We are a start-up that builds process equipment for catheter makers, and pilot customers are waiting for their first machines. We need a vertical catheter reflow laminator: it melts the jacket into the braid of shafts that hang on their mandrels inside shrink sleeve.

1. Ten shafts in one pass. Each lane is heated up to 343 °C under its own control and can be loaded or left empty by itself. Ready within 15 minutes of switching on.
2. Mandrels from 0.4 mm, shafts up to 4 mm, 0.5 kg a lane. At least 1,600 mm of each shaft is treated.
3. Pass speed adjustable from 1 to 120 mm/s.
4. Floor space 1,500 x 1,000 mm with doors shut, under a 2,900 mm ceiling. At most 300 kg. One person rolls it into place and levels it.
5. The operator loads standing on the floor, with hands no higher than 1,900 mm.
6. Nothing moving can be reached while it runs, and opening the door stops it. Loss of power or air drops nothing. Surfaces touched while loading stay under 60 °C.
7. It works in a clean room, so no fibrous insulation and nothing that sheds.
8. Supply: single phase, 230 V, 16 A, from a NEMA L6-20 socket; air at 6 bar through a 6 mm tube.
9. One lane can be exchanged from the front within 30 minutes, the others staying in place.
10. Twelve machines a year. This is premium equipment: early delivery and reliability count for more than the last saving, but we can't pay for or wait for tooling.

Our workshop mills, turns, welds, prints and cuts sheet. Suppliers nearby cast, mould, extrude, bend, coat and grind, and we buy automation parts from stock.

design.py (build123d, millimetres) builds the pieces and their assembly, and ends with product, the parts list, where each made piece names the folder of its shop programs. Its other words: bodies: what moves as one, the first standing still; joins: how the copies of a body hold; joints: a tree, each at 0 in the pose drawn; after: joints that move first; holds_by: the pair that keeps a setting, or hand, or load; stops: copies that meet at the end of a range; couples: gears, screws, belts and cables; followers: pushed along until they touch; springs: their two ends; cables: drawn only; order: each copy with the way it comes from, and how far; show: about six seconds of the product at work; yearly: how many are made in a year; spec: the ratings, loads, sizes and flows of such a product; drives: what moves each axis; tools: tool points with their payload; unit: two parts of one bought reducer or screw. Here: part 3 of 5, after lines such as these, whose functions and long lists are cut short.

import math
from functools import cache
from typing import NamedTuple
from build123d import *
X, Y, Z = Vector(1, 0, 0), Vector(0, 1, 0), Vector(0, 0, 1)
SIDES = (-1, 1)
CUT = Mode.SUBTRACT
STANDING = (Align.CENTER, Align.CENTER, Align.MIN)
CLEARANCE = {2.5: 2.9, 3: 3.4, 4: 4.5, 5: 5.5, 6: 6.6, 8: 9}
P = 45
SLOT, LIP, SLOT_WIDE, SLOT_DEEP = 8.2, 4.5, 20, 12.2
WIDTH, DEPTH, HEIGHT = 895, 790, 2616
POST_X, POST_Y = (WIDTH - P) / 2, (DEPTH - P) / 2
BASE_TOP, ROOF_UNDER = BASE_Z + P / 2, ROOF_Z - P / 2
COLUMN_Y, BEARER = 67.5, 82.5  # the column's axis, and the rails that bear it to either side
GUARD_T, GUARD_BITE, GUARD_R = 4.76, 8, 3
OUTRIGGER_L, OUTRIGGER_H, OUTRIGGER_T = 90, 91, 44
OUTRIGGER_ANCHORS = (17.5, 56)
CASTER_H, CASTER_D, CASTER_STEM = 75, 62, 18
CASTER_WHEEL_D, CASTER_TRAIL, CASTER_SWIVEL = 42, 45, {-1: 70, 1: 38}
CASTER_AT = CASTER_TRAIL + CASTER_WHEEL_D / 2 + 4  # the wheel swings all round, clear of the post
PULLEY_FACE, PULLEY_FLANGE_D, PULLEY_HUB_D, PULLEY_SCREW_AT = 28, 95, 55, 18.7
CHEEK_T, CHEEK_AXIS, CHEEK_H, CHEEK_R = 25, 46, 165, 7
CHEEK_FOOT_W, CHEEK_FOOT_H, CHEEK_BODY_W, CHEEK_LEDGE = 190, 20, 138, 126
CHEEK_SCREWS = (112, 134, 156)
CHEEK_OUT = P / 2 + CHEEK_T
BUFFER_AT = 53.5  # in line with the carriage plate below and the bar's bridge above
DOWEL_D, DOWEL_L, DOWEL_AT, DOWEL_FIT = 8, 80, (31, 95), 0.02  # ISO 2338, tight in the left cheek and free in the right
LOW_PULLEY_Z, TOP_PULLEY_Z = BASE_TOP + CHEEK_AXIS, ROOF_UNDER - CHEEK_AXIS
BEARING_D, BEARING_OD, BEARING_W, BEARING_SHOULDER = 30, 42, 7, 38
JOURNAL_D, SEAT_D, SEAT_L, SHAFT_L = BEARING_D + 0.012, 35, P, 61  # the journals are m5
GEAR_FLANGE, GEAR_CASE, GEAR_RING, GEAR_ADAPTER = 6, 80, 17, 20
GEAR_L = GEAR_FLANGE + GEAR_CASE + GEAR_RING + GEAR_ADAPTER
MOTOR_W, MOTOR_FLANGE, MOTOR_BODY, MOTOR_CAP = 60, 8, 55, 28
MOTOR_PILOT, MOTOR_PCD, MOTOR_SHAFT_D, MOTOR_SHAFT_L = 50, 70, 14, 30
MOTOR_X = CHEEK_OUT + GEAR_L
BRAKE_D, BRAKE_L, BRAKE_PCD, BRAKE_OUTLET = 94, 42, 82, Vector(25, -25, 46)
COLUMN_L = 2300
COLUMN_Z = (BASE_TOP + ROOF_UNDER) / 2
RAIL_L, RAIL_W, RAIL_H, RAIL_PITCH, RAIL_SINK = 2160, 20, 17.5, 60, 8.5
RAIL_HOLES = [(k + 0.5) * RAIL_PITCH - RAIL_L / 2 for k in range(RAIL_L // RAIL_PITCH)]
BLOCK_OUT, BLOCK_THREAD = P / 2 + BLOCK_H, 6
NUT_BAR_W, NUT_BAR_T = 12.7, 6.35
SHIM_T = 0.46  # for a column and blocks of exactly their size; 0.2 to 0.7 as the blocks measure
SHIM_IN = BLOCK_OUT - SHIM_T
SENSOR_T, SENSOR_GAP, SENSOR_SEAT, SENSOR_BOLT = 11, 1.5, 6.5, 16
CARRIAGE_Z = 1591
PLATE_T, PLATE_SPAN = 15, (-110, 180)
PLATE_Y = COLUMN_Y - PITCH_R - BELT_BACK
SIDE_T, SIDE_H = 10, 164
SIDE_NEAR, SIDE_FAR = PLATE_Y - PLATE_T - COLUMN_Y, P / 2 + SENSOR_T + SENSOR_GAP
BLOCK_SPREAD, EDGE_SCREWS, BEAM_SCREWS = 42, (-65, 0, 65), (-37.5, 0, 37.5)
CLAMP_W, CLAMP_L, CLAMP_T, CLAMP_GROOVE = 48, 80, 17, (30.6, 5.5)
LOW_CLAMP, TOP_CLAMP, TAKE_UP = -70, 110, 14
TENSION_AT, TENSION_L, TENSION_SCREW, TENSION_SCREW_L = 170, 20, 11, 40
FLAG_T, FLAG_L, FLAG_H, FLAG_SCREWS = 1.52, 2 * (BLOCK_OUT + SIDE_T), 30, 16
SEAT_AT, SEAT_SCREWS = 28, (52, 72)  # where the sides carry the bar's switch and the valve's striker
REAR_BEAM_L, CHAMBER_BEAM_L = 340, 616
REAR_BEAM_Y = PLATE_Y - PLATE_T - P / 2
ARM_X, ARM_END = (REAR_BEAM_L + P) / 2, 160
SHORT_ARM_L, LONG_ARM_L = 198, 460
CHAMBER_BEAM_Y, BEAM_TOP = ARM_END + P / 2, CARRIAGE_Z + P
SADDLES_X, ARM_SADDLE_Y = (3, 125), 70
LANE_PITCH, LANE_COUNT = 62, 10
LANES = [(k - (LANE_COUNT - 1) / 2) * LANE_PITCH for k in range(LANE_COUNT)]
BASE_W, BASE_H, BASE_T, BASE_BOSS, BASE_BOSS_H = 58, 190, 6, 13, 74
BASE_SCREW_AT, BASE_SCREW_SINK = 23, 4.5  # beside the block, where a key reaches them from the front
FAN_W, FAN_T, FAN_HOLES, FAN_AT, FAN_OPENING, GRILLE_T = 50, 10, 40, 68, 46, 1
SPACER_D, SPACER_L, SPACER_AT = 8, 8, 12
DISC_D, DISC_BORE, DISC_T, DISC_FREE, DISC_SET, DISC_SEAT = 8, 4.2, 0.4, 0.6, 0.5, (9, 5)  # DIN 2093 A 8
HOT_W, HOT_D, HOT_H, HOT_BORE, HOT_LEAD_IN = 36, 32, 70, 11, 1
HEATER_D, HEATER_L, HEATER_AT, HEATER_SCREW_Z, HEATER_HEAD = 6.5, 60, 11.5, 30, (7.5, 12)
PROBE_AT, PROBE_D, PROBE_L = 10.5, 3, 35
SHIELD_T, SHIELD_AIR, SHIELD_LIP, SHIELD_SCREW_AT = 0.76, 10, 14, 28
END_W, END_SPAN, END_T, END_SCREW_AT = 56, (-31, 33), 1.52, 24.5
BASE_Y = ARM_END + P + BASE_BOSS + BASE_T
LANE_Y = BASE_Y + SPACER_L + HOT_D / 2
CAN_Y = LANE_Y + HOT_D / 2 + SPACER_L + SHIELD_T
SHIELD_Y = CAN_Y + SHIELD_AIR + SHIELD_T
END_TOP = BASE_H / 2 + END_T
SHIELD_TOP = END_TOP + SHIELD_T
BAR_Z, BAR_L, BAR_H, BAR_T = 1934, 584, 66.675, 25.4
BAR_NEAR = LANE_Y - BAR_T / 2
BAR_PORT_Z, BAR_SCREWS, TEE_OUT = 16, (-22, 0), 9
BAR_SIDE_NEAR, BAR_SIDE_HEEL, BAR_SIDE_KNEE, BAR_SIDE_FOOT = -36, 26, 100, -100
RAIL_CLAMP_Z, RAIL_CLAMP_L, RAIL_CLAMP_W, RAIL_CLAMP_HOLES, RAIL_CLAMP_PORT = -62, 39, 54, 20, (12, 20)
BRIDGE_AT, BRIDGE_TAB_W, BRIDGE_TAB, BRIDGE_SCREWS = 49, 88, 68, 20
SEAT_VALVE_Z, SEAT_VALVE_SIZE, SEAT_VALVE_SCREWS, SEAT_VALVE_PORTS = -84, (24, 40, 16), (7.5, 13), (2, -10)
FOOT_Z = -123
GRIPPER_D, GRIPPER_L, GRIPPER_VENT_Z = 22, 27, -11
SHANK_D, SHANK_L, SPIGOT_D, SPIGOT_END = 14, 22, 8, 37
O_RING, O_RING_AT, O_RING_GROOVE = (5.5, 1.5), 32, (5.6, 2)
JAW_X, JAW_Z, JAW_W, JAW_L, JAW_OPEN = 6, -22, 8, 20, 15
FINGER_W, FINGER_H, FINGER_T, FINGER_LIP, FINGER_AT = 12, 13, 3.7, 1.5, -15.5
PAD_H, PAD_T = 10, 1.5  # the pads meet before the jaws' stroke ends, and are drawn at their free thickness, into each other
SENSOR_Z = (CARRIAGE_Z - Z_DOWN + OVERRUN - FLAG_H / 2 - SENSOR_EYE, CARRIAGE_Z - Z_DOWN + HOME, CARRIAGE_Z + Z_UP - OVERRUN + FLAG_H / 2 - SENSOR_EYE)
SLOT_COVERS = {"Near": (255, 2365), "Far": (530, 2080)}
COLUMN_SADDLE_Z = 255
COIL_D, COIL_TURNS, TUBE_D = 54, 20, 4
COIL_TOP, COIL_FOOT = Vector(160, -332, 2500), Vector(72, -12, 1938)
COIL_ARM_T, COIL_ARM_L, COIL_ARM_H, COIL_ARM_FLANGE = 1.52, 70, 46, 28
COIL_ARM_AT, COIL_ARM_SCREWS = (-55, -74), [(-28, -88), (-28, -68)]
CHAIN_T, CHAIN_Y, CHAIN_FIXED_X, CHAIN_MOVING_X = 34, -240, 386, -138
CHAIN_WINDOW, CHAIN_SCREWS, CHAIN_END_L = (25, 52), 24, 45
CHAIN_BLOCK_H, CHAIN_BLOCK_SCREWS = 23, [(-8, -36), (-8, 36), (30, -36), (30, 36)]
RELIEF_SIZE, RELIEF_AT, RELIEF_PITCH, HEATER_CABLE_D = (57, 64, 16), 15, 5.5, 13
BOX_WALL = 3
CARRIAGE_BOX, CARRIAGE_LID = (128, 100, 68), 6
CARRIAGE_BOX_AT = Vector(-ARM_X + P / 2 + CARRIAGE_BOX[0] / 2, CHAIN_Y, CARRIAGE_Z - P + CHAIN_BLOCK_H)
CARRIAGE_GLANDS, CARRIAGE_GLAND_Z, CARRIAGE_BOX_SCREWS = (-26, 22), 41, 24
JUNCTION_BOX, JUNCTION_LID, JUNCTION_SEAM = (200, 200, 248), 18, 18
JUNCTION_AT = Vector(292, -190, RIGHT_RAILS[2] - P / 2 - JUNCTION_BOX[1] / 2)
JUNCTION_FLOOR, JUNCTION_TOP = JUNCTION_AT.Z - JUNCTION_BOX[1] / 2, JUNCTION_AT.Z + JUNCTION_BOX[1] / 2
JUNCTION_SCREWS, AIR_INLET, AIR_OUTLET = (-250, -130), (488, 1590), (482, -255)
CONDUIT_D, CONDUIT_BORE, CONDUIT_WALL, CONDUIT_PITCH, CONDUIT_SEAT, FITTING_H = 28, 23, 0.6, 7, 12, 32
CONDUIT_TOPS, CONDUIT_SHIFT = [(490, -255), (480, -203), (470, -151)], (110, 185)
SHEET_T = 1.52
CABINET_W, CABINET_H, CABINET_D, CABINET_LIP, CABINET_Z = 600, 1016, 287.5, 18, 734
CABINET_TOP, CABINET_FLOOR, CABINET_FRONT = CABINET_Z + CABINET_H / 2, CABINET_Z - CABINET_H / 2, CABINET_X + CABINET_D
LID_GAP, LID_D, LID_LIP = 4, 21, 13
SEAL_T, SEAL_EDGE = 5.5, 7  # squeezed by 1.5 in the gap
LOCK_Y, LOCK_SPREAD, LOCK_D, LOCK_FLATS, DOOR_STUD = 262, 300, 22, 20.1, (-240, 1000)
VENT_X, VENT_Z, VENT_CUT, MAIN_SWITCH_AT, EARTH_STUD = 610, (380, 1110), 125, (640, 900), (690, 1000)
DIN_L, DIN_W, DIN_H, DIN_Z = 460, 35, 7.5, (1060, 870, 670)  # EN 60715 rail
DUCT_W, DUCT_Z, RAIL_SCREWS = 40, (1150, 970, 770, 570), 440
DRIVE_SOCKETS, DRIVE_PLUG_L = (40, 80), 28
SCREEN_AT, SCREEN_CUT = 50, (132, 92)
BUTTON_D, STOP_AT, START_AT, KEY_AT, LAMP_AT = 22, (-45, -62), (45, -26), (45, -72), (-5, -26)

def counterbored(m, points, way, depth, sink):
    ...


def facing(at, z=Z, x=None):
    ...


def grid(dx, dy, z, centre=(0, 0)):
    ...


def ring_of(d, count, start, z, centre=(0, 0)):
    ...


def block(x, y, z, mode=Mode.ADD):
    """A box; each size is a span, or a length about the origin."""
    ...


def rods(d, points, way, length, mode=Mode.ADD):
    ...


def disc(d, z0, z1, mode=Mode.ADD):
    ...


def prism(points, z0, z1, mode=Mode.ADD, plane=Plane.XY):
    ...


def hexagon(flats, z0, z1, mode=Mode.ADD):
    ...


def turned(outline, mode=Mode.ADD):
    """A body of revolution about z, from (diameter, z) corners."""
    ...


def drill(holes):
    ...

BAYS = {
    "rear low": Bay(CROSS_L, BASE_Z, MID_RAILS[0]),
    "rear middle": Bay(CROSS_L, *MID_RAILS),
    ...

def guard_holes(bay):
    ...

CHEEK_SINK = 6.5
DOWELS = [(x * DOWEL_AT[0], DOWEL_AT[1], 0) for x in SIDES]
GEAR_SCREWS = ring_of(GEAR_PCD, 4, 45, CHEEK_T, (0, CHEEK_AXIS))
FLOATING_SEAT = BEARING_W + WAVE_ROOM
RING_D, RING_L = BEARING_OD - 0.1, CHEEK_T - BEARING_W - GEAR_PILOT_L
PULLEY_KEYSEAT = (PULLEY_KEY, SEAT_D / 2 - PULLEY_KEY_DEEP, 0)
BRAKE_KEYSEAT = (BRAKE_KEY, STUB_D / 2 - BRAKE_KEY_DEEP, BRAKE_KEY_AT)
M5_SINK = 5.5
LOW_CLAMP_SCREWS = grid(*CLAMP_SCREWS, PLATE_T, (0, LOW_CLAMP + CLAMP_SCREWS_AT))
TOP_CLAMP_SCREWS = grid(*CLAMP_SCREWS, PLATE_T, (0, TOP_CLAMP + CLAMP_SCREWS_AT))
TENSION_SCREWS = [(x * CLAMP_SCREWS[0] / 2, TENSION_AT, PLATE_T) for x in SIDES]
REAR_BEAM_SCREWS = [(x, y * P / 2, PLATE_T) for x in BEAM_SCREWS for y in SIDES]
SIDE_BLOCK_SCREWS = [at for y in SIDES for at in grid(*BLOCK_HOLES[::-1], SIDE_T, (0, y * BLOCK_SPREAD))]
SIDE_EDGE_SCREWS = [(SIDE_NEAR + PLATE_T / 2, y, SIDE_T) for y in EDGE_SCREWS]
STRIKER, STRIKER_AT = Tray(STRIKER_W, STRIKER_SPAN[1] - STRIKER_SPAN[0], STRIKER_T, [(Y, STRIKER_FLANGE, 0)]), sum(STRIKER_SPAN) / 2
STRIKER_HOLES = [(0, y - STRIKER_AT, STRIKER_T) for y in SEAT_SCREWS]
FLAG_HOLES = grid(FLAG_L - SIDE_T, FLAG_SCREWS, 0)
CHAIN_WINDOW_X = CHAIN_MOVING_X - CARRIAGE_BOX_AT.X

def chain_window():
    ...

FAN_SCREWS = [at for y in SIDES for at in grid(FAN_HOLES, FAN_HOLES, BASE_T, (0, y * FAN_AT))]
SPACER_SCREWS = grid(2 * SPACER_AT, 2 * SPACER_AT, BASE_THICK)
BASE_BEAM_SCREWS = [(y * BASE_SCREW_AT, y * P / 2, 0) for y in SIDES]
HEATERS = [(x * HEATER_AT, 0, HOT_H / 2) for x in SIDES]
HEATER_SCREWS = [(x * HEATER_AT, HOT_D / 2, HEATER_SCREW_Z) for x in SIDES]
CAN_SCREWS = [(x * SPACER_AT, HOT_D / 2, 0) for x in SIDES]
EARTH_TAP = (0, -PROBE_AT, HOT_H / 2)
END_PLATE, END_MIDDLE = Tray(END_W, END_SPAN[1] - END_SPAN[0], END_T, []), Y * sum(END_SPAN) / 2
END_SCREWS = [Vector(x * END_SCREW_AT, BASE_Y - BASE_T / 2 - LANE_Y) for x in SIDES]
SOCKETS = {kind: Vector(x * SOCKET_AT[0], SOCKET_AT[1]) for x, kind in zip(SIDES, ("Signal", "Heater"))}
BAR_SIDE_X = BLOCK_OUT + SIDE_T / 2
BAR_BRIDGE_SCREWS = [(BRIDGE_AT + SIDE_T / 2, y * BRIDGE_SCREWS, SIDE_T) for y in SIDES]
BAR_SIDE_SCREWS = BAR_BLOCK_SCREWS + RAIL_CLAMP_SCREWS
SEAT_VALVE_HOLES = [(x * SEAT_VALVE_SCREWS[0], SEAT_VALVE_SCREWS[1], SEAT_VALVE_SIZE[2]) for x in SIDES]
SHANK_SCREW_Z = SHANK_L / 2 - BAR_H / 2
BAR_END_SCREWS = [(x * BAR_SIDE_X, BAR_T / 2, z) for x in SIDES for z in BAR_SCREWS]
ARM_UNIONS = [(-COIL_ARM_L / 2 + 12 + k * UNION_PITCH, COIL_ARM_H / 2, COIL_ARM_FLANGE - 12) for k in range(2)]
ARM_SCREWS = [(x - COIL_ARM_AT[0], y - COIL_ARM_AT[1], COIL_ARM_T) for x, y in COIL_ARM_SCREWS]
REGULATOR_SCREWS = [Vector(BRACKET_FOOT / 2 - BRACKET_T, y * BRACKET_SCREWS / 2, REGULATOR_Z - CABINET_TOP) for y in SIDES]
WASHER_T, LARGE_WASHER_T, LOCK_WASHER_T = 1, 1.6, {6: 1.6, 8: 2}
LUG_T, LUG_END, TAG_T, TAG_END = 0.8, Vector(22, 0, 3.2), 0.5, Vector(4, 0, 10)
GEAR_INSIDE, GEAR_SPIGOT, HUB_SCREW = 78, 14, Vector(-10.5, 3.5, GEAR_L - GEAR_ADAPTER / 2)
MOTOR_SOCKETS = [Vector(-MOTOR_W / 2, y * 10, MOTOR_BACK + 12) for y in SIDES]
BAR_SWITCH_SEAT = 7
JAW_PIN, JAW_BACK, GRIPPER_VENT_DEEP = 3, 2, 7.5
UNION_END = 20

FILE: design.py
def make_bulkhead_union():
    with BuildPart() as union:
        turned([(TUBE_D, -UNION_END), (8, -UNION_END), (8, -14), (10, -14), (10, 0), (11, 0), (11, UNION_END - 3), (8, UNION_END), (TUBE_D, UNION_END)])
        hexagon(13, 0, 5)
        disc(TUBE_D, 0, 5, CUT)
    return union.part


COIL_L = (COIL_TOP - COIL_FOOT).length


def make_air_coil():
    """Two bonded tubes, wound to a recoil hose."""
    path = Edge.make_helix(COIL_L / COIL_TURNS, COIL_L, COIL_D / 2)
    with BuildPart() as coil:
        with BuildSketch(Plane(origin=path @ 0, x_dir=X, z_dir=path % 0)):
            Ellipse(TUBE_D / 2 + 0.3, TUBE_D)
            with GridLocations(1, TUBE_D, 1, 2):
                Circle(1.25, mode=CUT)
        sweep(path=path, is_frenet=True)
    return coil.part


REGULATOR_PORT = 38


def make_regulator():
    with BuildPart() as regulator:
        Box(40, 40, 40)
        turned([(0, -76), (14, -76), (34, -62), (34, -20), (28, -20), (28, 30), (40, 32), (40, 56), (26, 68), (0, 68)])
        rods(14, [(0, -REGULATOR_PORT, 0)], Y, 2 * REGULATOR_PORT)
        rods(26, [(20, 0, 0)], X, 10)
        rods(6, [(0, 0, 0)], Y, REGULATOR_PORT, CUT)
        rods(TUBE_D, [(0, 0, 0)], -Y, REGULATOR_PORT, CUT)
        rods(4, [(-20, at.Y, 0) for at in REGULATOR_SCREWS], X, 10, CUT)
    return regulator.part


# ---------------------------------------------------------------- boxes, ways and control gear

GLAND_THREAD, CHAIN_FLANGE = 12, 4


def gland_height(m):
    return 1.2 * m


def make_gland(m, bore):
    h = gland_height(m)
    with BuildPart() as gland:
        turned([(0, -GLAND_THREAD), (m, -GLAND_THREAD), (m, 0), (m + 1, 0), (m + 1, 0.85 * h), (bore + 3, h), (0, h)])
        hexagon(m + 6, 0, 0.2 * h)
        hexagon(m + 4, 0.4 * h, 0.75 * h)
        disc(bore, -GLAND_THREAD, h, CUT)
    return gland.part


def make_conduit_fitting():
    with BuildPart() as fitting:
        hexagon(40, 0, 7)
        turned([(0, -GLAND_THREAD), (32, -GLAND_THREAD), (32, 0), (38, 0), (38, FITTING_H - 2), (35, FITTING_H), (0, FITTING_H)])
        disc(CONDUIT_D, FITTING_H - CONDUIT_SEAT, FITTING_H, CUT)
        disc(CONDUIT_BORE, -GLAND_THREAD, FITTING_H, CUT)
    return fitting.part


CONDUIT_DROP = JUNCTION_FLOOR - CABINET_TOP - 2 * FITTING_H


@cache
def conduit_line():
    dx, dy = CONDUIT_SHIFT
    return Edge.make_bezier(*[Vector(f * dx, f * dy, -g * CONDUIT_DROP) for f, g in ((0, 0), (0, 0.95), (1, 0.55), (1, 1))])

def make_conduit():
    line, across = conduit_line(), Vector(CONDUIT_SHIFT[1], -CONDUIT_SHIFT[0], 0)
    count = 2 * round(line.length / CONDUIT_PITCH)
    stations = [(line @ 0 + Z * CONDUIT_SEAT, -Z), *((line @ (k / count), line % (k / count)) for k in range(count + 1)), (line @ 1 - Z * CONDUIT_SEAT, -Z)]
    planes = [Plane(origin=at, x_dir=across, z_dir=way) for at, way in stations]
    ribs = [CONDUIT_D] + [CONDUIT_BORE + 2 * CONDUIT_WALL if k % 2 else CONDUIT_D for k in range(count + 1)] + [CONDUIT_D]
    skins = [[Wire.make_circle(d / 2 - wall, plane) for d, plane in zip(ribs, planes)] for wall in (0, CONDUIT_WALL)]
    faces = [Face.make_surface_from_curves(a.edge(), b.edge()) for skin in skins for a, b in zip(skin, skin[1:])]
    with BuildPart() as conduit:
        add(Solid(Shell(faces + [Face(skins[0][end], [skins[1][end]]) for end in (0, -1)])).fix(), clean=False)
    return conduit.part


def make_chain_end():
    """The energy chain's end link; it hangs from z = 0."""
    with BuildPart() as link:
        block(2 * CHAIN_SCREWS + 14, 2 * CHAIN_T + 4, (-CHAIN_FLANGE, 0))
        block(CHAIN_T + 4, 2 * CHAIN_T + 4, (-CHAIN_END_L, 0))
        block(CHAIN_T, 2 * CHAIN_T, (-CHAIN_END_L, -CHAIN_END_L / 2), CUT)
        extrude(chain_window(), -CHAIN_END_L, mode=CUT)
        rods(CLEARANCE[5], [(x * CHAIN_SCREWS, 0, 0) for x in SIDES], -Z, CHAIN_FLANGE, CUT)
    return link.part


RELIEF_WAYS = [Vector((k % 4 - 1.5) * RELIEF_PITCH, RELIEF_AT + (k // 4 - 1) * RELIEF_PITCH) for k in range(LANE_COUNT + 2)]


def make_strain_relief():
    """Lies over the chain's window and grips each cable in a rubber insert: the heaters' cable, and apart from it ten signal cables, the bar switch's and the earth wire"""
    with BuildPart() as frame:
        extrude(rounded_outline(*RELIEF_SIZE[:2], 5), RELIEF_SIZE[2])
        rods(HEATER_CABLE_D, [(0, -RELIEF_AT)], Z, RELIEF_SIZE[2], CUT)
        rods(4, RELIEF_WAYS, Z, RELIEF_SIZE[2], CUT)
        rods(5, [(x * CHAIN_SCREWS, 0) for x in SIDES], Z, RELIEF_SIZE[2], CUT)
    return frame.part


def lid_screws(size, z):
    return grid(size[0] - 16, size[1] - 16, z)


def rounded_outline(x, y, r):
    with BuildSketch() as outline:
        RectangleRounded(x, y, r)
    return outline.sketch


def box_shell(size):
    extrude(rounded_outline(*size[:2], 8), size[2])
    extrude(Pos(0, 0, BOX_WALL) * rounded_outline(size[0] - 2 * BOX_WALL, size[1] - 2 * BOX_WALL, 8 - BOX_WALL), size[2], mode=CUT)
    rods(12, lid_screws(size, size[2]), -Z, 15)
    rods(4, lid_screws(size, size[2]), -Z, 11, CUT)


def make_box_lid(size, height):
    with BuildPart() as lid:
        extrude(rounded_outline(*size[:2], 8), height)
        fillet(lid.edges().group_by(Axis.Z)[-1], 2.5)
        block(size[0] - 30, size[1] - 30, (0, height - BOX_WALL), CUT)
        drill(counterbored(4, lid_screws(size, height), -Z, height, height - 3))
    return lid.part


CARRIAGE_BOX_FIXINGS = [Vector(BOX_WALL - CARRIAGE_BOX[0] / 2, y * CARRIAGE_BOX_SCREWS, CARRIAGE_Z + P / 2 - CARRIAGE_BOX_AT.Z) for y in SIDES]


def make_carriage_box():
    with BuildPart() as box:
        box_shell(CARRIAGE_BOX)
        extrude(Pos(CHAIN_WINDOW_X, 0) * chain_window(), BOX_WALL, mode=CUT)
        rods(CLEARANCE[4], CHAIN_BLOCK_SCREWS, Z, BOX_WALL, CUT)
        rods(CLEARANCE[5], [(CHAIN_WINDOW_X + x * CHAIN_SCREWS, 0) for x in SIDES], Z, BOX_WALL, CUT)
        rods(CLEARANCE[6], CARRIAGE_BOX_FIXINGS, -X, BOX_WALL, CUT)
        rods(25.3, [(x, CARRIAGE_BOX[1] / 2, CARRIAGE_GLAND_Z) for x in CARRIAGE_GLANDS], -Y, BOX_WALL, CUT)
    return box.part


STRIP_H, STRIP_FOOT, STRIP_BANK, STRIP_PITCH, STRIP_ROWS = 18, 4, 19, 5.5, 8


def make_terminal_strip():
    """Only the heaters end here: a bank of ten ways each for line, neutral and earth"""
    with BuildPart() as strip:
        block(3 * STRIP_BANK - 3, 60, (0, STRIP_FOOT))
        block(STRIP_BANK - 3, 84, (0, STRIP_FOOT))
        for bank in (-1, 0, 1):
            with Locations((bank * STRIP_BANK, 0, 0)):
                Box(STRIP_BANK - 3, 60, STRIP_H, align=STANDING)
                with Locations((0, 0, STRIP_H)), GridLocations(STRIP_ROWS, STRIP_PITCH, 2, LANE_COUNT):
                    Box(4, 3.5, 6, mode=CUT)
        rods(CLEARANCE[4], [(0, y, 0) for _, y in CHAIN_BLOCK_SCREWS[2:]], Z, STRIP_FOOT, CUT)
    return strip.part


JUNCTION = facing(JUNCTION_AT, X, Y)
JUNCTION_RAILS, JUNCTION_RAIL_L, JUNCTION_BOSS = (45, -45), 170, 12
JUNCTION_RAIL_SCREWS = [(x * (JUNCTION_RAIL_L / 2 - 10), y, JUNCTION_BOSS) for x in SIDES for y in JUNCTION_RAILS]


def in_junction(x, y, z):
    return Vector(y - JUNCTION_AT.Y, z - JUNCTION_AT.Z, x - JUNCTION_AT.X)


def make_junction_box():
    with BuildPart() as box:
        box_shell(JUNCTION_BOX)
        with BuildSketch(Plane.XY.offset(JUNCTION_SEAM)) as seam:  # where the base meets the walls
            RectangleRounded(*JUNCTION_BOX[:2], 8)
            RectangleRounded(JUNCTION_BOX[0] - 1.6, JUNCTION_BOX[1] - 1.6, 7.2, mode=CUT)
        extrude(seam.sketch, 1, mode=CUT)
        rods(14, JUNCTION_RAIL_SCREWS, -Z, JUNCTION_BOSS - BOX_WALL)
        rods(4, JUNCTION_RAIL_SCREWS, -Z, JUNCTION_BOSS - 2, CUT)
        extrude(Plane(origin=in_junction(CHAIN_FIXED_X, CHAIN_Y, JUNCTION_FLOOR), x_dir=Z, z_dir=Y) * chain_window(), BOX_WALL, mode=CUT)
        rods(CLEARANCE[5], [in_junction(CHAIN_FIXED_X + x * CHAIN_SCREWS, CHAIN_Y, JUNCTION_FLOOR) for x in SIDES], Y, BOX_WALL, CUT)
        rods(32.3, [in_junction(x, y, JUNCTION_FLOOR) for x, y in CONDUIT_TOPS], Y, BOX_WALL, CUT)
        rods(CLEARANCE[6], [in_junction(POST_X, y, JUNCTION_TOP) for y in JUNCTION_SCREWS], -Y, BOX_WALL, CUT)
        rods(16.3, [in_junction(*AIR_OUTLET, JUNCTION_TOP)], -Y, BOX_WALL, CUT)
        rods(10.2, [in_junction(AIR_INLET[0], JUNCTION_AT.Y - JUNCTION_BOX[0] / 2, AIR_INLET[1])], X, BOX_WALL, CUT)
    return box.part


def make_din_rail(length):
    half = [(13.5, 0), (13.5, DIN_H - 1), (DIN_W / 2, DIN_H - 1), (DIN_W / 2, DIN_H), (12.5, DIN_H), (12.5, 1)]
    with BuildPart() as rail:
        prism(half + [(-u, v) for u, v in half[::-1]], -length / 2, length / 2, plane=Plane.YZ)
        rods(CLEARANCE[4], [(x * (length / 2 - 10), 0, 0) for x in SIDES], Z, 1, CUT)
    return rail.part


DUCT_H, DUCT_PITCH, WIRE_LEVEL = 45, 10, 28


def make_wire_duct():
    with BuildPart() as duct:
        block(DIN_L, DUCT_W, (0, DUCT_H))
        block(DIN_L, DUCT_W - 3, (2, DUCT_H), CUT)
        with Locations((0, 0, DUCT_H)), GridLocations(DUCT_PITCH, 1, DIN_L // DUCT_PITCH - 1, 1):
            Box(6, DUCT_W, 2 * (DUCT_H - 10), mode=CUT)
        rods(CLEARANCE[4], [(x * RAIL_SCREWS / 2, 0, 0) for x in SIDES], Z, 2, CUT)
    return duct.part


MODULES = {  # width, height, depth, terminals a side
    "Terminal row": (104, 50, 50, 20), "Signal terminals": (73, 50, 50, 14), "Earth terminals": (37, 50, 50, 7),
    "Heater fuse": (17.5, 80, 65, 2), "Solid-state relay": (22.5, 100, 110, 2), "Heater contactor": (45, 80, 85, 4),
    "Main breaker": (36, 85, 75, 2), "Controller": (110, 100, 80, 10), "Temperature module": (35, 100, 85, 3), "Overheat trip": (70, 70, 55, 12),
    "Safety relay": (22.5, 100, 115, 4), "Brake relay": (15.5, 80, 70, 2), "Power supply": (60, 100, 115, 5), "Thermocouple module": (70, 60, 55, 12),
    "Valve pair": (60, 70, 55, 2), "Dump valve": (30, 70, 55, 2), "Control breaker": (36, 85, 75, 2), "Branch fuses": (36, 90, 80, 6), "Fan fuse": (17.5, 80, 65, 1),
}


def make_module(name):
    """A unit that clips onto the 35 mm rail, with a row of terminal screws on each shoulder."""
    width, height, depth, poles = MODULES[name]
    shoulder = depth - 10
    half = [(DIN_W / 2 + 0.1, DIN_H), (DIN_W / 2 + 0.1, DIN_H - 1), (DIN_W / 2 - 0.5, DIN_H - 1), (DIN_W / 2 + 0.1, DIN_H - 3), (DIN_W / 2 + 1.6, DIN_H - 3), (DIN_W / 2 + 1.6, DIN_H),
            (height / 2, DIN_H), (height / 2, shoulder), (height / 2 - 14, shoulder), (height / 2 - 14, depth)]
    with BuildPart() as module:
        prism(half + [(-u, v) for u, v in half[::-1]], -width / 2, width / 2, plane=Plane.YZ)
        with Locations((0, 0, shoulder)), GridLocations(width / poles, height - 14, poles, 2):
            Box(min(5, width / poles - 1.7), 5, 8, mode=CUT)
    return module.part


def terminal_block(size, mode=Mode.ADD):
    block(size[0], (size[1] / 2 - 14, size[1] / 2), (8, size[2]), mode)


def make_plate_unit(size, fins=0, sockets=()):
    """A unit that is screwed to the backplate by two lugs"""
    width, height, depth = size
    with BuildPart() as unit:
        block(width, height, (0, depth))
        block(width - 16, height + 28, (0, 2))
        rods(CLEARANCE[4], [(0, y * (height / 2 + 7), 0) for y in SIDES], Z, 2, CUT)
        terminal_block(size, CUT)
        for z in sockets:
            rods(10, [(0, -height / 2, z)], Y, 6, CUT)
        for k in range(fins):
            block((width / 2 - 8, width / 2), height, (8 + 10 * k, 13 + 10 * k), CUT)
    return unit.part


def make_unit_terminals(size):
    with BuildPart() as terminals:
        terminal_block(size)
        with Locations((0, size[1] / 2 - 7, size[2])), GridLocations(10, 1, 5, 1):
            Box(5, 5, 8, mode=CUT)
    return terminals.part


def make_drive_plug():
    with BuildPart() as plug:
        turned([(0, -6), (10, -6), (10, 0), (16, 0), (16, DRIVE_PLUG_L - 8), (11, DRIVE_PLUG_L), (0, DRIVE_PLUG_L)])
    return plug.part


def control_nib():
    block((BUTTON_D / 2 - 1, 12.7), 3, (-1.4, 0))


def panel_barbs(width, height):
    """Catches behind the sheet, on two sides of a unit that is pushed in from the front."""
    for x in SIDES:
        prism([(x * (width / 2 - 1), -SHEET_T), (x * (width / 2 + 0.5), -SHEET_T), (x * (width / 2 - 1), -SHEET_T - 6)], -height / 4, height / 4, plane=Plane.XZ)


def make_vent(depth):
    with BuildPart() as vent:
        block(VENT_CUT + 25, VENT_CUT + 25, (0, 6))
        block(VENT_CUT - 0.4, VENT_CUT - 0.4, (-depth, 0))
        block(VENT_CUT - 4, VENT_CUT - 4, (-depth, 0), CUT)
        panel_barbs(VENT_CUT, VENT_CUT)
        with Locations((0, 0, 3)), GridLocations(1, 10, 1, 11):
            Box(VENT_CUT - 10, 6, 6, mode=CUT)
        if depth > 30:
            block(VENT_CUT - 4, 8, (-depth, 4 - depth))
            disc(45, -depth, 30 - depth)
            with PolarLocations(39, 5), Locations((0, 0, 18 - depth)):
                Box(36, 26, 1.2, rotation=(35, 0, 0))
    return vent.part


SCREEN_DEEP, BUTTON_DEEP = 35, 42


def make_touch_screen():
    with BuildPart() as screen:
        block(SCREEN_CUT[0] + 14, SCREEN_CUT[1] + 14, (0, 4))
        block(SCREEN_CUT[0] - 16, SCREEN_CUT[1] - 8, (3.4, 4), CUT)
        block(SCREEN_CUT[0] - 0.4, SCREEN_CUT[1] - 0.4, (-SCREEN_DEEP, 0))
        panel_barbs(*SCREEN_CUT)
    return screen.part


def make_panel_button(head):
    """A 22 mm control; head is its outline above the collar"""
    with BuildPart() as button:
        turned([(0, -BUTTON_DEEP), (BUTTON_D - 2, -BUTTON_DEEP), (BUTTON_D - 2, -14), (BUTTON_D, -14), (BUTTON_D, 0), (29.5, 0), (29.5, 10), *head, (0, head[-1][1])])
        control_nib()
    return button.part


def make_main_switch_handle():
    with BuildPart() as handle:
        block(64, 64, (0, 6))
        disc(BUTTON_D, -12, 0)
        control_nib()
        disc(44, 6, 16)
        block(12, 56, (16, 32))
    return handle.part


MAIN_SWITCH_DEEP = 60


def make_main_switch_body():
    with BuildPart() as body:
        block(52, 60, (0, MAIN_SWITCH_DEEP))
        disc(BUTTON_D, 0, 12, CUT)
    return body.part


def make_door_seal():
    """Drawn at its free thickness, into the cabinet's lips"""
    with BuildPart() as seal:
        block(CABINET_W - 2 * SEAL_EDGE, CABINET_H - 2 * SEAL_EDGE, (LID_D, LID_D + SEAL_T))
        block(CABINET_W - 2 * LID_LIP, CABINET_H - 2 * LID_LIP, (0, 2 * LID_D), CUT)
    return seal.part


LOCK_DEEP, CAM_T, CAM_W, CAM_L, CAM_RAMP = LID_D + LID_GAP + SHEET_T, 4, 16, 32, (6, 3)


def make_lock_housing():
    """Its two lugs end the cam's quarter turn"""
    with BuildPart() as housing:
        turned([(12.1, -LOCK_DEEP + 0.1), (LOCK_D, -LOCK_DEEP + 0.1), (LOCK_D, 0), (28, 0), (26, 4), (16.1, 4), (16.1, -3), (12.1, -3)])
        block((1, 4), (CAM_W / 2, 10.2), (-LOCK_DEEP - CAM_T, 1 - LOCK_DEEP))
        block((-10.2, -CAM_W / 2), (-4, -1), (-LOCK_DEEP - CAM_T, 1 - LOCK_DEEP))
        for y in SIDES:
            block(LOCK_D, (y * (LOCK_FLATS - 0.2) / 2, y * LOCK_D), (-LOCK_DEEP - CAM_T, 0), CUT)
    return housing.part


def make_lock_barrel():
    with BuildPart() as barrel:
        turned([(0, -LOCK_DEEP), (12, -LOCK_DEEP), (12, -3), (16, -3), (16, 4), (0, 4)])
        block(8, 8, (0.2 - LOCK_DEEP - CAM_T, -LOCK_DEEP))
        block(16, 2, (1, 4), CUT)
        disc(4, -LOCK_DEEP - CAM_T, 7 - LOCK_DEEP, CUT)
    return barrel.part


def make_lock_cam():
    """Its ramps draw the door onto the seal"""
    run, rise = CAM_RAMP
    with BuildPart() as cam:
        disc(CAM_W - 0.2, -LOCK_DEEP - CAM_T, -LOCK_DEEP)
        block((0, CAM_L), CAM_W, (-LOCK_DEEP - CAM_T, -LOCK_DEEP))
        for y in SIDES:
            prism([(y * (CAM_W / 2 - run), -LOCK_DEEP), (y * CAM_W / 2, -LOCK_DEEP), (y * CAM_W / 2, -LOCK_DEEP - rise)], 12, CAM_L, CUT, Plane.YZ)
        prism([(CAM_L - run, -LOCK_DEEP), (CAM_L, -LOCK_DEEP), (CAM_L, -LOCK_DEEP - rise)], -CAM_W, CAM_W, CUT, Plane.XZ)
        block(8, 8, (0.2 - LOCK_DEEP - CAM_T, -LOCK_DEEP), CUT)
        disc(CLEARANCE[4], -LOCK_DEEP - CAM_T, -LOCK_DEEP, CUT)
    return cam.part


def make_plug_cap():
    with BuildPart() as cap:
        turned([(14, 0), (30, 0), (44, 8), (44, 22), (14, 22)])
        for y in SIDES:  # the screws of the cord's clamp, sunk in their seats
            seat = Vector(-12 * y, 12 * y, 13)
            rods(8, [seat], Y * y, 12, CUT)
            rods(6, [seat], Y * y, 2)
        block(44, 0.8, (0, 8), CUT)
    return cap.part


def make_plug_body():
    """NEMA L6-20P."""
    with BuildPart() as body:
        turned([(0, 22), (46, 22), (46, 56), (42, 60), (0, 60)])
        with PolarLocations(12, 3), Locations((0, 0, 66)):
            Box(1.6, 8, 14)
    return body.part


# ---------------------------------------------------------------- layout, in the order of assembly

PLACES, BODIES, JOINS = {}, {"frame": []}, []


def listed(vector):
    return [round(v, 4) for v in vector]


def axes(place):
    plane = Plane(place)
    return plane.x_dir, plane.y_dir, plane.z_dir


def spots(place, points, out=Z):
    return [place * facing(at, out) for at in points]


def join(a, b, how):
    JOINS.append([a, b, how])


class Bench:
    """A sub-assembly: its steps, and the body that its copies move with."""

    def __init__(self, name, body="frame"):
        self.name, self.body, self.steps = name, body, []

    def copy(self, piece, place, body=None):
        PLACES.setdefault(piece, []).append(place)
        name = f"{piece}-{len(PLACES[piece])}"
        BODIES.setdefault(body or self.body, []).append(name)
        return name

    def put(self, names, way=None, travel=40, **words):
        self.steps.append({"put": names, **({"from": listed(way), "travel": travel} if way else {}), **words})
        return names

    def fit(self, piece, place, way=None, travel=40, body=None, **words):
        return self.put([self.copy(piece, place, body)], way, travel, **words)[0]

    def fit_all(self, piece, places, travel=40, way=None, body=None):
        """Each copy comes along its own z, unless another way is given."""
        names, ways = [self.copy(piece, place, body) for place in places], [tuple(listed(way or axes(place)[2])) for place in places]
        for direction in dict.fromkeys(ways):
            self.put([name for name, its in zip(names, ways) if its == direction], Vector(direction), travel)
        return names

    def screw(self, kind, m, length, places, body=None):
        return self.fit_all(f"{kind} M{m}x{length}", places, length + 8, body=body)

    def mount(self, piece, place, nut, wall, travel=40):
        """A part that stands in a hole of a wall, with its nut behind it."""
        self.fit_all(piece, [place], travel)
        self.fit_all(nut, [place * facing((0, 0, -wall), -Z)], travel)

    def add(self, other, way=None, travel=40, **words):
        self.steps.append({"group": other.name, "steps": other.steps})
        self.put(["@" + other.name], way, travel, **words)


CAP, BUTTON, SET, BOLT = "Cap screw", "Button screw", "Set screw", "Hexagon bolt"


LUGS = {}


def fit_lugs(bench, seat, turns, m=6):
    """A lock washer on a bare spot, and on it a lug for each named earth wire; gives the seat of the nut or screw"""
    bench.fit_all(f"Lock washer M{m}", [seat], 20)
    for k, (name, turn) in enumerate(turns.items()):
        LUGS[name] = seat * Pos(0, 0, LOCK_WASHER_T[m] + k * LUG_T) * Rot(0, 0, turn)
        bench.fit_all(f"Earth lug M{m}", [LUGS[name]], 20)
    return seat * Pos(0, 0, LOCK_WASHER_T[m] + len(turns) * LUG_T)


def fit_earth_stud(bench, outside, turns):
    bench.screw(BUTTON, 6, 16, [outside])
    bench.fit_all("Nut M6", [fit_lugs(bench, outside * facing((0, 0, -SHEET_T), -Z, X), turns)], 20)


def connect(bench, place, mate):
    """A connector whose x points from the mating profile into the member."""
    along, _, up = axes(place)
    bench.fit("Connector barrel", place, up, P)
    join(bench.fit("Connector anchor", place, -along, 60), mate, "clamp")


def member(piece, place, length, mates=(), nuts=(), cells=1, body="frame"):
    """A profile with its slot nuts, each (size, point on the face, outward), and a connector toward each (end, mate)."""
    bench, along = Bench("", body), axes(place)[0]
    bench.profile = bench.fit(piece, place)
    bench.name = bench.profile.lower().replace("-", " ")
    for m in dict.fromkeys(m for m, _, _ in nuts):
        bench.fit_all(f"Slot nut M{m}", [facing(Vector(at) - out * LIP, out, along) for size, at, out in nuts if size == m], length + 30, along)
    for end, mate in mates:
        for up in SIDES[2 - cells:]:
            connect(bench, place * facing((end * length / 2, 0, up * (cells - 1) * P / 2), Z * up, -X * end), mate)
    return bench


def guard(name, x, y, across):
    bay, out, bench = BAYS[name], across.cross(Z), Bench(f"{name} guard", "door" if name == "door" else "frame")
    place = facing(Vector(x, y, bay.low) - out * GUARD_T / 2, out, across)
    bench.pane = bench.fit(f"{name.capitalize()} guard", place)
    bench.fit(f"{name.capitalize()} gasket", place, in_place="wound")  # pushed on round the pane's edge
    for d, at in guard_holes(bay):
        bench.fit(f"Grommet {d}", place * Pos(*at), out, 20)
    return bench


def cap_end(bench, profile, place, cells=1):
    join(bench.fit_all("End cap" if cells == 1 else "Beam end cap", [place], 25)[0], profile, "press")


def cheek_place(side, up):
    return facing((side * P / 2, COLUMN_Y, BASE_TOP if up > 0 else ROOF_UNDER), X * side, Y * side * up)


def on_rail(side, z):
    return facing((side * P / 2, COLUMN_Y, z), X * side, Z)


def on_shaft(z, x=0):
    return facing((x, COLUMN_Y, z), X, Y)


def fit_guide_block(bench, side, z, way, body):
    place = on_rail(side, z)
    bench.put([bench.copy(piece, place, body) for piece in ("Guide block", "Block end caps")], way, COLUMN_L)


def build_shaft(name, body, place, seats):
    bench = Bench(name.lower(), body)
    bench.shaft = bench.fit(name, place)
    for piece, (key, floor, z) in seats:
        bench.fit_all(piece, [place * facing((-floor, 0, z), -X, Z)], 20)
    bench.fit("Pulley", place, -X, 70)
    bench.screw(SET, 4, 10, spots(place, [(0, SEAT_D / 2 + 10, PULLEY_SCREW_AT)], Y))
    for side in SIDES:  # each bearing is pressed on by its inner ring
        seat = place * facing((0, 0, side * SEAT_L / 2), Z * side)
        _, inner = bench.put([bench.copy("Bearing outer ring", seat, "frame"), bench.copy("Bearing inner ring", seat)], X * side, 60)
        join(inner, bench.shaft, "press")
    return bench


def build_left_cheek(up):
    bench, place = Bench(f"{'lower' if up > 0 else 'upper'} left cheek"), cheek_place(-1, up)
    cheek = bench.fit("Bearing cheek", place)
    for dowel in bench.fit_all("Dowel", spots(place * Pos(0, 0, (DOWEL_L - P) / 2), DOWELS, -Z), 30):
        join(dowel, cheek, "press")
    bench.fit_all("Wave washer", spots(place, [(0, CHEEK_AXIS, FLOATING_SEAT)], -Z), 20)
    return bench


def fit_gearhead(bench):
    place, at = cheek_place(1, 1), on_shaft(LOW_PULLEY_Z, CHEEK_OUT)
    bench.fit("Bearing spacer", place * facing((0, CHEEK_AXIS, BEARING_W + RING_L), -Z), X)
    case = [bench.copy(f"Gearhead {part}", at) for part in ("flange", "case", "input housing", "adapter")]
    bench.put(case + [bench.copy("Gearhead output", at, "drive pulley"), bench.copy("Gearhead input", at, "motor")], X, 60)
    bench.fit_all("Cap screw M6x20", spots(place * Pos(0, 0, GEAR_FLANGE), GEAR_SCREWS), GEAR_L + 20)


def build_column():
    bench = member("Column", facing((0, COLUMN_Y, COLUMN_Z), X, Z), COLUMN_L, nuts=[(4, (0, COLUMN_Y + P / 2, z + SENSOR_BOLT), Y) for z in SENSOR_Z])
    for side in SIDES:
        place = on_rail(side, COLUMN_Z)
        bench.fit("Nut bar", place * Pos(0, 0, -LIP - NUT_BAR_T / 2), Z, COLUMN_L + 20)
        bench.fit("Guide rail", place, X * side, 30)
        bench.screw(CAP, 5, 20, spots(place, [(x, 0, RAIL_H - RAIL_SINK) for x in RAIL_HOLES]))
        for z in SIDES[::-1]:
            fit_guide_block(bench, side, CARRIAGE_Z + z * BLOCK_SPREAD, -Z, "carriage")
        bench.fit("Rail clamp", on_rail(side, BAR_Z + RAIL_CLAMP_Z), Z, COLUMN_L, "bar")
        fit_guide_block(bench, side, BAR_Z, Z, "bar")
    switches = [facing((0, COLUMN_Y + P / 2, z), Y, Z) for z in SENSOR_Z]
    bench.fit_all("Limit switch", switches, 20)
    bench.screw(BOLT, 4, 16, [place * Pos(SENSOR_BOLT, 0, SENSOR_SEAT) for place in switches])
    ends = [(1, "Gear cheek", build_shaft("Drive shaft", "drive pulley", on_shaft(LOW_PULLEY_Z), [("Pulley key", PULLEY_KEYSEAT)])),
            (-1, "Brake cheek", build_shaft("Idler shaft", "idler pulley", on_shaft(TOP_PULLEY_Z), [("Pulley key", PULLEY_KEYSEAT), ("Brake key", BRAKE_KEYSEAT)]))]
    for up, piece, shaft in ends:
        for side in SIDES:
            place = cheek_place(side, up)
            if side < 0:
                bench.add(build_left_cheek(up), -X, 100)
            else:
                bench.add(shaft, X, 90)
                bench.fit(piece, place, X, 90)
            bench.screw(CAP, 6, 30, spots(place, [(0, y, CHEEK_T - CHEEK_SINK) for y in CHEEK_SCREWS]))
            seat = place * facing((-side * BUFFER_AT, CHEEK_LEDGE, CHEEK_T / 2), Y)
            bench.put([bench.copy(part, seat) for part in ("Buffer stud", "Buffer", "Buffer plate")], Z * up, 70)
    fit_gearhead(bench)
    motor = on_shaft(LOW_PULLEY_Z, MOTOR_X)
    bench.put([bench.copy(f"Motor {part}", motor) for part in ("flange", "stator", "encoder")] + [bench.copy("Motor rotor", motor, "motor")], X, 50)
    bench.fit_all("Cap screw M4x12", spots(on_shaft(LOW_PULLEY_Z, CHEEK_OUT), [HUB_SCREW], Y), 70, body="motor")
    join("Gearhead input-1", "Motor rotor-1", "clamp")
    bench.screw(CAP, 5, 16, spots(motor, ring_of(MOTOR_PCD, 4, 45, MOTOR_FLANGE)))
    bench.fit_all("Motor plug", [motor * facing(at, -X, Z) for at in MOTOR_SOCKETS], 20)
    brake = cheek_place(1, -1) * Pos(0, CHEEK_AXIS, CHEEK_T)
    bench.put([bench.copy("Brake body", brake), bench.copy("Brake disc", on_shaft(TOP_PULLEY_Z, CHEEK_OUT), "idler pulley")], X, 50)
    bench.screw(CAP, 5, 45, spots(brake, ring_of(BRAKE_PCD, 3, 90, BRAKE_L - 5)))
    for side, (name, span) in zip(SIDES, SLOT_COVERS.items()):
        join(bench.fit(f"{name} slot cover", facing((0, COLUMN_Y + side * P / 2, sum(span) / 2), Y * side, Z), Y * side, 20), bench.profile, "clamp")
    saddle = [0, COLUMN_Y + P / 2, COLUMN_SADDLE_Z]
    join(bench.fit("Cable saddle", facing(saddle, Y, Z), Y, 20, turn={"at": saddle, "axis": [0, 1, 0], "angle": 90}), bench.profile, "clamp")
    bench.fit("Belt", facing((0, COLUMN_Y, LOW_PULLEY_Z), X, Z), in_place="threaded")
    return bench


def fit_hot_screws(bench, length, seats):
    bench.fit_all("Disc spring", seats, 20)
    bench.screw(CAP, 4, length, [seat * Pos(0, 0, DISC_SET) for seat in seats])


def build_end_plate(lane, here, up):
    bench, inside = Bench(f"{'upper' if up > 0 else 'lower'} plate {lane + 1}", "carriage"), here * Pos(0, 0, up * BASE_H / 2)
    bench.fit("Socket plate" if up > 0 else "Guide plate", inside * Pos(END_MIDDLE - Z * END_T * (up < 0)))
    bench.mount("Lead-in guide", inside * facing((0, 0, 0), -Z * up, X), "Thin nut M12", END_T, 20)
    for kind, at in SOCKETS.items() if up > 0 else ():
        bench.fit(f"{kind} socket", inside * facing(at + Z * END_T, Z, Y), Z, 20)
        bench.fit("Socket nut", inside * facing(at, -Z, Y), -Z, 20)
    return bench


def fit_chamber(line, lane):
    """It is wired on the bench and screwed to the beam from the front; can and shield go on last."""
    bench, here = Bench(f"chamber {lane + 1}", "carriage"), Pos(LANES[lane], LANE_Y, CARRIAGE_Z)
    base = facing((LANES[lane], BASE_Y, CARRIAGE_Z), -Y, X)
    bench.fit("Chamber base", base)
    bench.fit_all("Ceramic spacer", spots(base, [(x, y, 0) for x, y, _ in SPACER_SCREWS], -Z), 20)
    bench.fit("Heated block", here, Y)
    fit_hot_screws(bench, 30, spots(base * Pos(0, 0, -DISC_SEAT[1]), SPACER_SCREWS))
    bench.fit_all("Cartridge heater", spots(here, HEATERS), 130)
    bench.screw(SET, 3, 12, spots(here, [(x, (HEATER_D - 0.05) / 2 + 12, z) for x, _, z in HEATER_SCREWS], Y))
    bench.fit("Thermocouple", here * Pos(0, PROBE_AT, HOT_H / 2), Z, 100)
    tag = here * Pos(*EARTH_TAP)
    bench.fit("Earth tag", tag, Z, 70)
    bench.fit_all("Button screw M3x6", [tag * Pos(0, 0, TAG_T)], 70)
    bench.fit_all("Fan", spots(base, [(0, y * FAN_AT, BASE_T) for y in SIDES]), 25)
    bench.fit_all("Fan grille", spots(base, [(0, y * FAN_AT, BASE_T + FAN_T) for y in SIDES]), 15)
    bench.screw(BUTTON, 3, 16, spots(base * Pos(0, 0, FAN_T + GRILLE_T), FAN_SCREWS))
    for up in SIDES:
        bench.add(build_end_plate(lane, here, up), Z * up, 30)
        bench.screw(BUTTON, 3, 8, spots(here * Pos(0, 0, up * END_TOP), END_SCREWS, Z * up))
    line.add(bench, Y, 90)
    line.fit_all("Cap screw M4x25", spots(base * Pos(0, 0, BASE_SCREW_SINK), BASE_BEAM_SCREWS, -Z), 90)
    spacers = spots(here, CAN_SCREWS, Y)
    line.fit_all("Ceramic spacer", spacers, 20)
    line.fit("Heat can", facing((LANES[lane], CAN_Y, CARRIAGE_Z), -Y, X), Y, 70)
    fit_hot_screws(line, 16, [place * Pos(0, 0, SPACER_L + SHIELD_T) for place in spacers])
    line.fit("Shield", facing((LANES[lane], SHIELD_Y, CARRIAGE_Z), -Y, X), Y, 70)
    line.screw(BUTTON, 3, 6, [here * facing((0, SHIELD_SCREW_AT, up * SHIELD_TOP), Z * up) for up in SIDES])
    for kind, at in SOCKETS.items():
        line.fit(f"{kind} plug", here * Pos(at + Z * END_TOP), Z, 20)


CARRIAGE_RELIEF, JUNCTION_RELIEF = CARRIAGE_BOX_AT + Vector(CHAIN_WINDOW_X, 0, BOX_WALL), Vector(CHAIN_FIXED_X, CHAIN_Y, JUNCTION_FLOOR + BOX_WALL)


def build_carriage_box():
    bench, place = Bench("carriage box", "carriage"), Pos(CARRIAGE_BOX_AT)
    bench.fit("Chain block", place * Pos(0, 0, -CHAIN_BLOCK_H))
    link = place * Pos(CHAIN_WINDOW_X, 0, -CHAIN_BLOCK_H)
    bench.fit("Carriage box", place, Z)
    bench.fit("Terminal strip", place * Pos(CHAIN_BLOCK_SCREWS[2][0], 0, BOX_WALL), Z, 80)
    bench.screw(BUTTON, 4, 12, spots(place * Pos(0, 0, BOX_WALL), CHAIN_BLOCK_SCREWS[:2]))
    bench.screw(BUTTON, 4, 16, spots(place * Pos(0, 0, BOX_WALL + STRIP_FOOT), CHAIN_BLOCK_SCREWS[2:]))
    bench.fit("Strain relief", Pos(CARRIAGE_RELIEF), Z, 80)
    bench.fit("Chain end", link, -Z)
    bench.screw(CAP, 5, 45, spots(link, [(x * CHAIN_SCREWS, 0, -CHAIN_FLANGE) for x in SIDES], -Z))
    for x in CARRIAGE_GLANDS:
        bench.mount("Gland M25", place * facing((x, CARRIAGE_BOX[1] / 2, CARRIAGE_GLAND_Z), Y), "Lock nut M25", BOX_WALL, 20)
    return bench


BAR_SWITCH = facing((-BLOCK_OUT - SIDE_T, COLUMN_Y + SEAT_AT, CARRIAGE_Z), -X, Z)

def fit_carriage(bench):
    bench.body, plate = "carriage", facing((0, PLATE_Y, CARRIAGE_Z), -Y, X)
    behind = plate * Pos(0, 0, -CLAMP_T)
    bench.fit_all("Belt clamp", [behind * Pos(0, y) for y in (LOW_CLAMP, TOP_CLAMP)], 80, X)
    bench.fit("Tension block", behind * Pos(0, TENSION_AT), X, 80)
    bench.fit("Carriage plate", plate, -Y)
    bench.screw(CAP, 5, 20, spots(plate * Pos(0, 0, -M5_SINK), LOW_CLAMP_SCREWS + TENSION_SCREWS))
    bench.screw(CAP, 5, 25, spots(plate, TOP_CLAMP_SCREWS))
    tension = plate * facing((0, TOP_CLAMP + CLAMP_L / 2, -TENSION_SCREW), Y)
    bench.screw(SET, 6, TENSION_SCREW_L, [tension * Pos(0, 0, TENSION_SCREW_L)])  # threaded from end to end; thread locker and the clamp's four screws keep the setting
    for side in SIDES:
        place = facing((side * BLOCK_OUT, COLUMN_Y, CARRIAGE_Z), X * side, Y)
        bench.fit("Carriage shim", place * Pos(SIDE_NEAR + PLATE_T / 2, 0, -SHIM_T), X * side)
        bench.fit("Carriage side", place, X * side)
        bench.screw(CAP, 5, 10, spots(place * Pos(0, 0, -M5_SINK), SIDE_BLOCK_SCREWS))
        bench.screw(CAP, 6, 20, spots(place, SIDE_EDGE_SCREWS))
    striker = facing((BLOCK_OUT + SIDE_T, COLUMN_Y + SEAT_AT, CARRIAGE_Z + STRIKER_AT), X, Y)
    bench.fit("Valve striker", striker, X)
    bench.screw(BUTTON, 4, 10, spots(striker, STRIKER_HOLES))
    bench.fit("Bar switch", BAR_SWITCH, -X)
    bench.screw(BUTTON, 4, 16, spots(BAR_SWITCH, [(x, 0, BAR_SWITCH_SEAT) for x in SEAT_SCREWS]))
    flag = facing((0, COLUMN_Y + SIDE_FAR, CARRIAGE_Z), Y, X)
    bench.fit("Switch flag", flag, X, FLAG_L + 10)
    bench.screw(BUTTON, 4, 10, spots(flag * Pos(0, 0, FLAG_T), FLAG_HOLES))
    bench.screw(BUTTON, 8, 16, spots(plate * Pos(0, 0, LIP), REAR_BEAM_SCREWS))
    chambers = member("Chamber beam", Pos(0, CHAMBER_BEAM_Y, CARRIAGE_Z), CHAMBER_BEAM_L, cells=2, body="carriage")
    chambers.fit_all("Chamber nut bar", [facing((0, ARM_END + P - LIP - NUT_BAR_T / 2, CARRIAGE_Z + up * P / 2), Y, X * up) for up in SIDES], CHAMBER_BEAM_L + 20, X)
    box_nuts = [(6, CARRIAGE_BOX_AT + at - X * BOX_WALL, X) for at in CARRIAGE_BOX_FIXINGS]
    arms = [member(piece, facing((side * ARM_X, ARM_END - length / 2, CARRIAGE_Z), Z, Y), length, [(1, chambers.profile)], nuts, 2, "carriage")
            for piece, side, length, nuts in (("Long arm", -1, LONG_ARM_L, ()), ("Short arm", 1, SHORT_ARM_L, ()))]
    rear = member("Rear beam", Pos(0, REAR_BEAM_Y, CARRIAGE_Z), REAR_BEAM_L, list(zip(SIDES, [arm.profile for arm in arms])), cells=2, body="carriage")
    bench.add(rear, X, REAR_BEAM_L)
    for arm, side, length in zip(arms, SIDES, (LONG_ARM_L, SHORT_ARM_L)):
        bench.add(arm, Y, length)
        if side < 0:
            bench.fit_all("Slot nut M6", [facing(at - out * LIP, out, Y) for _, at, out in box_nuts], 120, -Y)
        cap_end(bench, arm.profile, facing((side * ARM_X, ARM_END - length, CARRIAGE_Z), -Y, X), 2)
    bench.add(chambers, X, CHAMBER_BEAM_L + ARM_X)
    for lane in range(LANE_COUNT):
        fit_chamber(bench, lane)
    for side in SIDES:
        cap_end(bench, chambers.profile, facing((side * CHAMBER_BEAM_L / 2, CHAMBER_BEAM_Y, CARRIAGE_Z), X * side, Y), 2)
    for x, y, along, beam in [(x, REAR_BEAM_Y, X, rear) for x in SADDLES_X] + [(side * ARM_X, ARM_SADDLE_Y, Y, arm) for side, arm in zip(SIDES, arms)]:
        join(bench.fit("Cable saddle", facing((x, y, BEAM_TOP), Z, along), Z, 20, turn={"at": [x, y, BEAM_TOP], "axis": [0, 0, 1], "angle": 90}), beam.profile, "clamp")
    box = Pos(CARRIAGE_BOX_AT)
    bench.add(build_carriage_box(), -Y, 150)
    plain, earthed = [box * facing(at, X, Y) for at in CARRIAGE_BOX_FIXINGS]
    bench.screw(BUTTON, 6, 12, [plain])
    bench.screw(BUTTON, 6, 16, [fit_lugs(bench, earthed, {"carriage": 180})])
    bench.fit("Carriage box lid", box * Pos(0, 0, CARRIAGE_BOX[2]), Z)
    bench.screw(BUTTON, 4, 12, spots(box, lid_screws(CARRIAGE_BOX, CARRIAGE_BOX[2] + 3)))


def jaw_name(lane, side):
    return f"gripper {lane + 1} {'right' if side > 0 else 'left'}"


def jaw_pivot(lane, side):
    return Vector(LANES[lane] + side * JAW_X, LANE_Y, BAR_Z - BAR_H / 2 + JAW_Z)


def build_gripper(lane):
    bench = Bench(f"gripper {lane + 1}", "bar")
    jaws = {jaw_name(lane, side): facing(jaw_pivot(lane, side), Z, X * side) for side in SIDES}
    here, mate = Pos(LANES[lane], LANE_Y, BAR_Z - BAR_H / 2), X * (-1) ** lane
    bench.put([bench.copy("Gripper body", here)] + [bench.copy("Gripper jaw", place, jaw) for jaw, place in jaws.items()])
    silencer, blank = [here * facing(out * GRIPPER_D / 2 + Z * GRIPPER_VENT_Z, out) for out in (mate, -mate)]
    bench.fit_all("Silencer", [silencer], 15)
    bench.screw(SET, 5, 6, [blank * Pos(0, 0, 6 - GRIPPER_VENT_DEEP)])
    bench.fit("O-ring", here * Pos(0, 0, O_RING_AT), Z, 15)
    for jaw, place in jaws.items():
        finger, seat = Bench(f"{jaw} finger", jaw), place * facing((-1 - FINGER_T, 0, FINGER_AT), X, Y)
        join(finger.fit("Finger", seat), finger.fit("Finger pad", seat * Pos(0, (PAD_H - FINGER_H) / 2, -PAD_T), -axes(seat)[2], 10), "glue")
        bench.add(finger, -Z, 25)
        bench.screw(BUTTON, 2.5, 6, spots(place, [(JAW_BACK, 0, FINGER_AT)], X), jaw)
    return bench


BAR = Pos(0, LANE_Y, BAR_Z)
COIL_ARM_PLACE = facing((BLOCK_OUT + SIDE_T, COLUMN_Y + COIL_ARM_AT[0], BAR_Z + COIL_ARM_AT[1]), X, Y)
CLAMP_PORTS = [facing((side * (P / 2 + RAIL_CLAMP_PORT[1]), COLUMN_Y - RAIL_CLAMP_W / 2, BAR_Z + RAIL_CLAMP_Z + RAIL_CLAMP_PORT[0]), -Y, Z) for side in SIDES]
SEAT_VALVE = facing((BLOCK_OUT + SIDE_T, COLUMN_Y + SEAT_AT, BAR_Z + SEAT_VALVE_Z), X, Y)
BAR_PORTS = [facing((x, BAR_NEAR, BAR_Z + BAR_PORT_Z), -Y, X) for x in LANES]


def fit_bar(bench):
    bench.body = "bar"
    bench.fit_all("Push-in elbow", CLAMP_PORTS[:1], 20)
    bench.fit_all("Push-in tee", CLAMP_PORTS[1:], 20)
    bench.fit_all("Blanking plug", [port * facing((0, 0, -RAIL_CLAMP_W), -Z) for port in CLAMP_PORTS], 20)
    bench.fit("Bar bridge", facing((0, COLUMN_Y + BRIDGE_AT + SIDE_T, BAR_Z), -Y, X), Y)
    for side in SIDES:
        place, out = facing((side * BAR_SIDE_X - SIDE_T / 2, COLUMN_Y, BAR_Z), X, Y), SIDE_T * (side > 0)
        plate = Bench(f"{'right' if side > 0 else 'left'} bar side", "bar")
        plate.fit("Bar side", place)
        plate.fit_all("Thin nut M6", spots(place, [(0, BAR_SIDE_FOOT, SIDE_T / 2)], -Y), 20)
        plate.screw(BOLT, 6, 30, spots(place, [(0, FOOT_Z + 4, SIDE_T / 2)], -Y))
        bench.fit("Bar shim", facing((side * SHIM_IN, COLUMN_Y + BRIDGE_AT + SIDE_T / 2, BAR_Z), X * side, Y), X * side)
        bench.add(plate, X * side)
        seats = spots(place, [(x, y, out) for x, y, _ in BAR_SIDE_SCREWS], Z * side)
        bench.fit_all("Washer M5", seats, 10)
        bench.screw(CAP, 5, 16, [seat * Pos(0, 0, WASHER_T) for seat in seats])
        bench.screw(CAP, 5, 20, spots(place, [(x, y, out) for x, y, _ in BAR_BRIDGE_SCREWS], Z * side))
    bar = Bench("gripper bar", "bar")
    bar.fit("Gripper bar", BAR)
    for lane in range(LANE_COUNT):
        bar.add(build_gripper(lane), -Z, 90)
    bar.screw(SET, 5, 6, spots(BAR, [(x, SHANK_D / 2 + 6, SHANK_SCREW_Z) for x in LANES], Y))
    bar.fit_all("Push-in tee", BAR_PORTS[:-1], 20)
    bar.fit_all("Push-in elbow", [BAR_PORTS[-1] * Rot(0, 0, 180)], 20)
    bench.add(bar, Y, 60)
    bench.screw(CAP, 5, 30, spots(BAR * Pos(0, -M5_SINK), BAR_END_SCREWS, Y))
    bench.put([bench.copy("Seat valve", SEAT_VALVE), bench.copy("Valve plunger", SEAT_VALVE, "seat valve")], X)
    bench.screw(CAP, 4, 25, spots(SEAT_VALVE, SEAT_VALVE_HOLES))
    bench.fit("Coil arm", COIL_ARM_PLACE, X)
    bench.screw(BUTTON, 4, 10, spots(COIL_ARM_PLACE, ARM_SCREWS))
    for place in spots(COIL_ARM_PLACE, ARM_UNIONS, Y):
        bench.mount("Bulkhead union", place, "Thin nut M10", COIL_ARM_T, 30)


def build_outrigger(x, y, post):
    bench, foot = Bench(f"outrigger {len(PLACES.get('Outrigger', [])) + 1}"), Vector(x * WIDTH / 2, y * POST_Y, CASTER_H)
    bench.fit("Outrigger", facing(foot + Y * x * OUTRIGGER_T / 2, -Y * x, X * x))
    for z in OUTRIGGER_ANCHORS:
        connect(bench, facing(foot + Z * z, Y * y, X * x), post)
    trail = Vector(-x, -y * math.tan(math.radians(CASTER_SWIVEL[x])), 0)
    place = facing(foot + X * x * CASTER_AT - Z * CASTER_H, Z, trail)
    bench.put([bench.copy(f"Caster {part}", place) for part in ("frame", "wheel", "foot", "thumbwheel")], -Z, 30)
    return bench
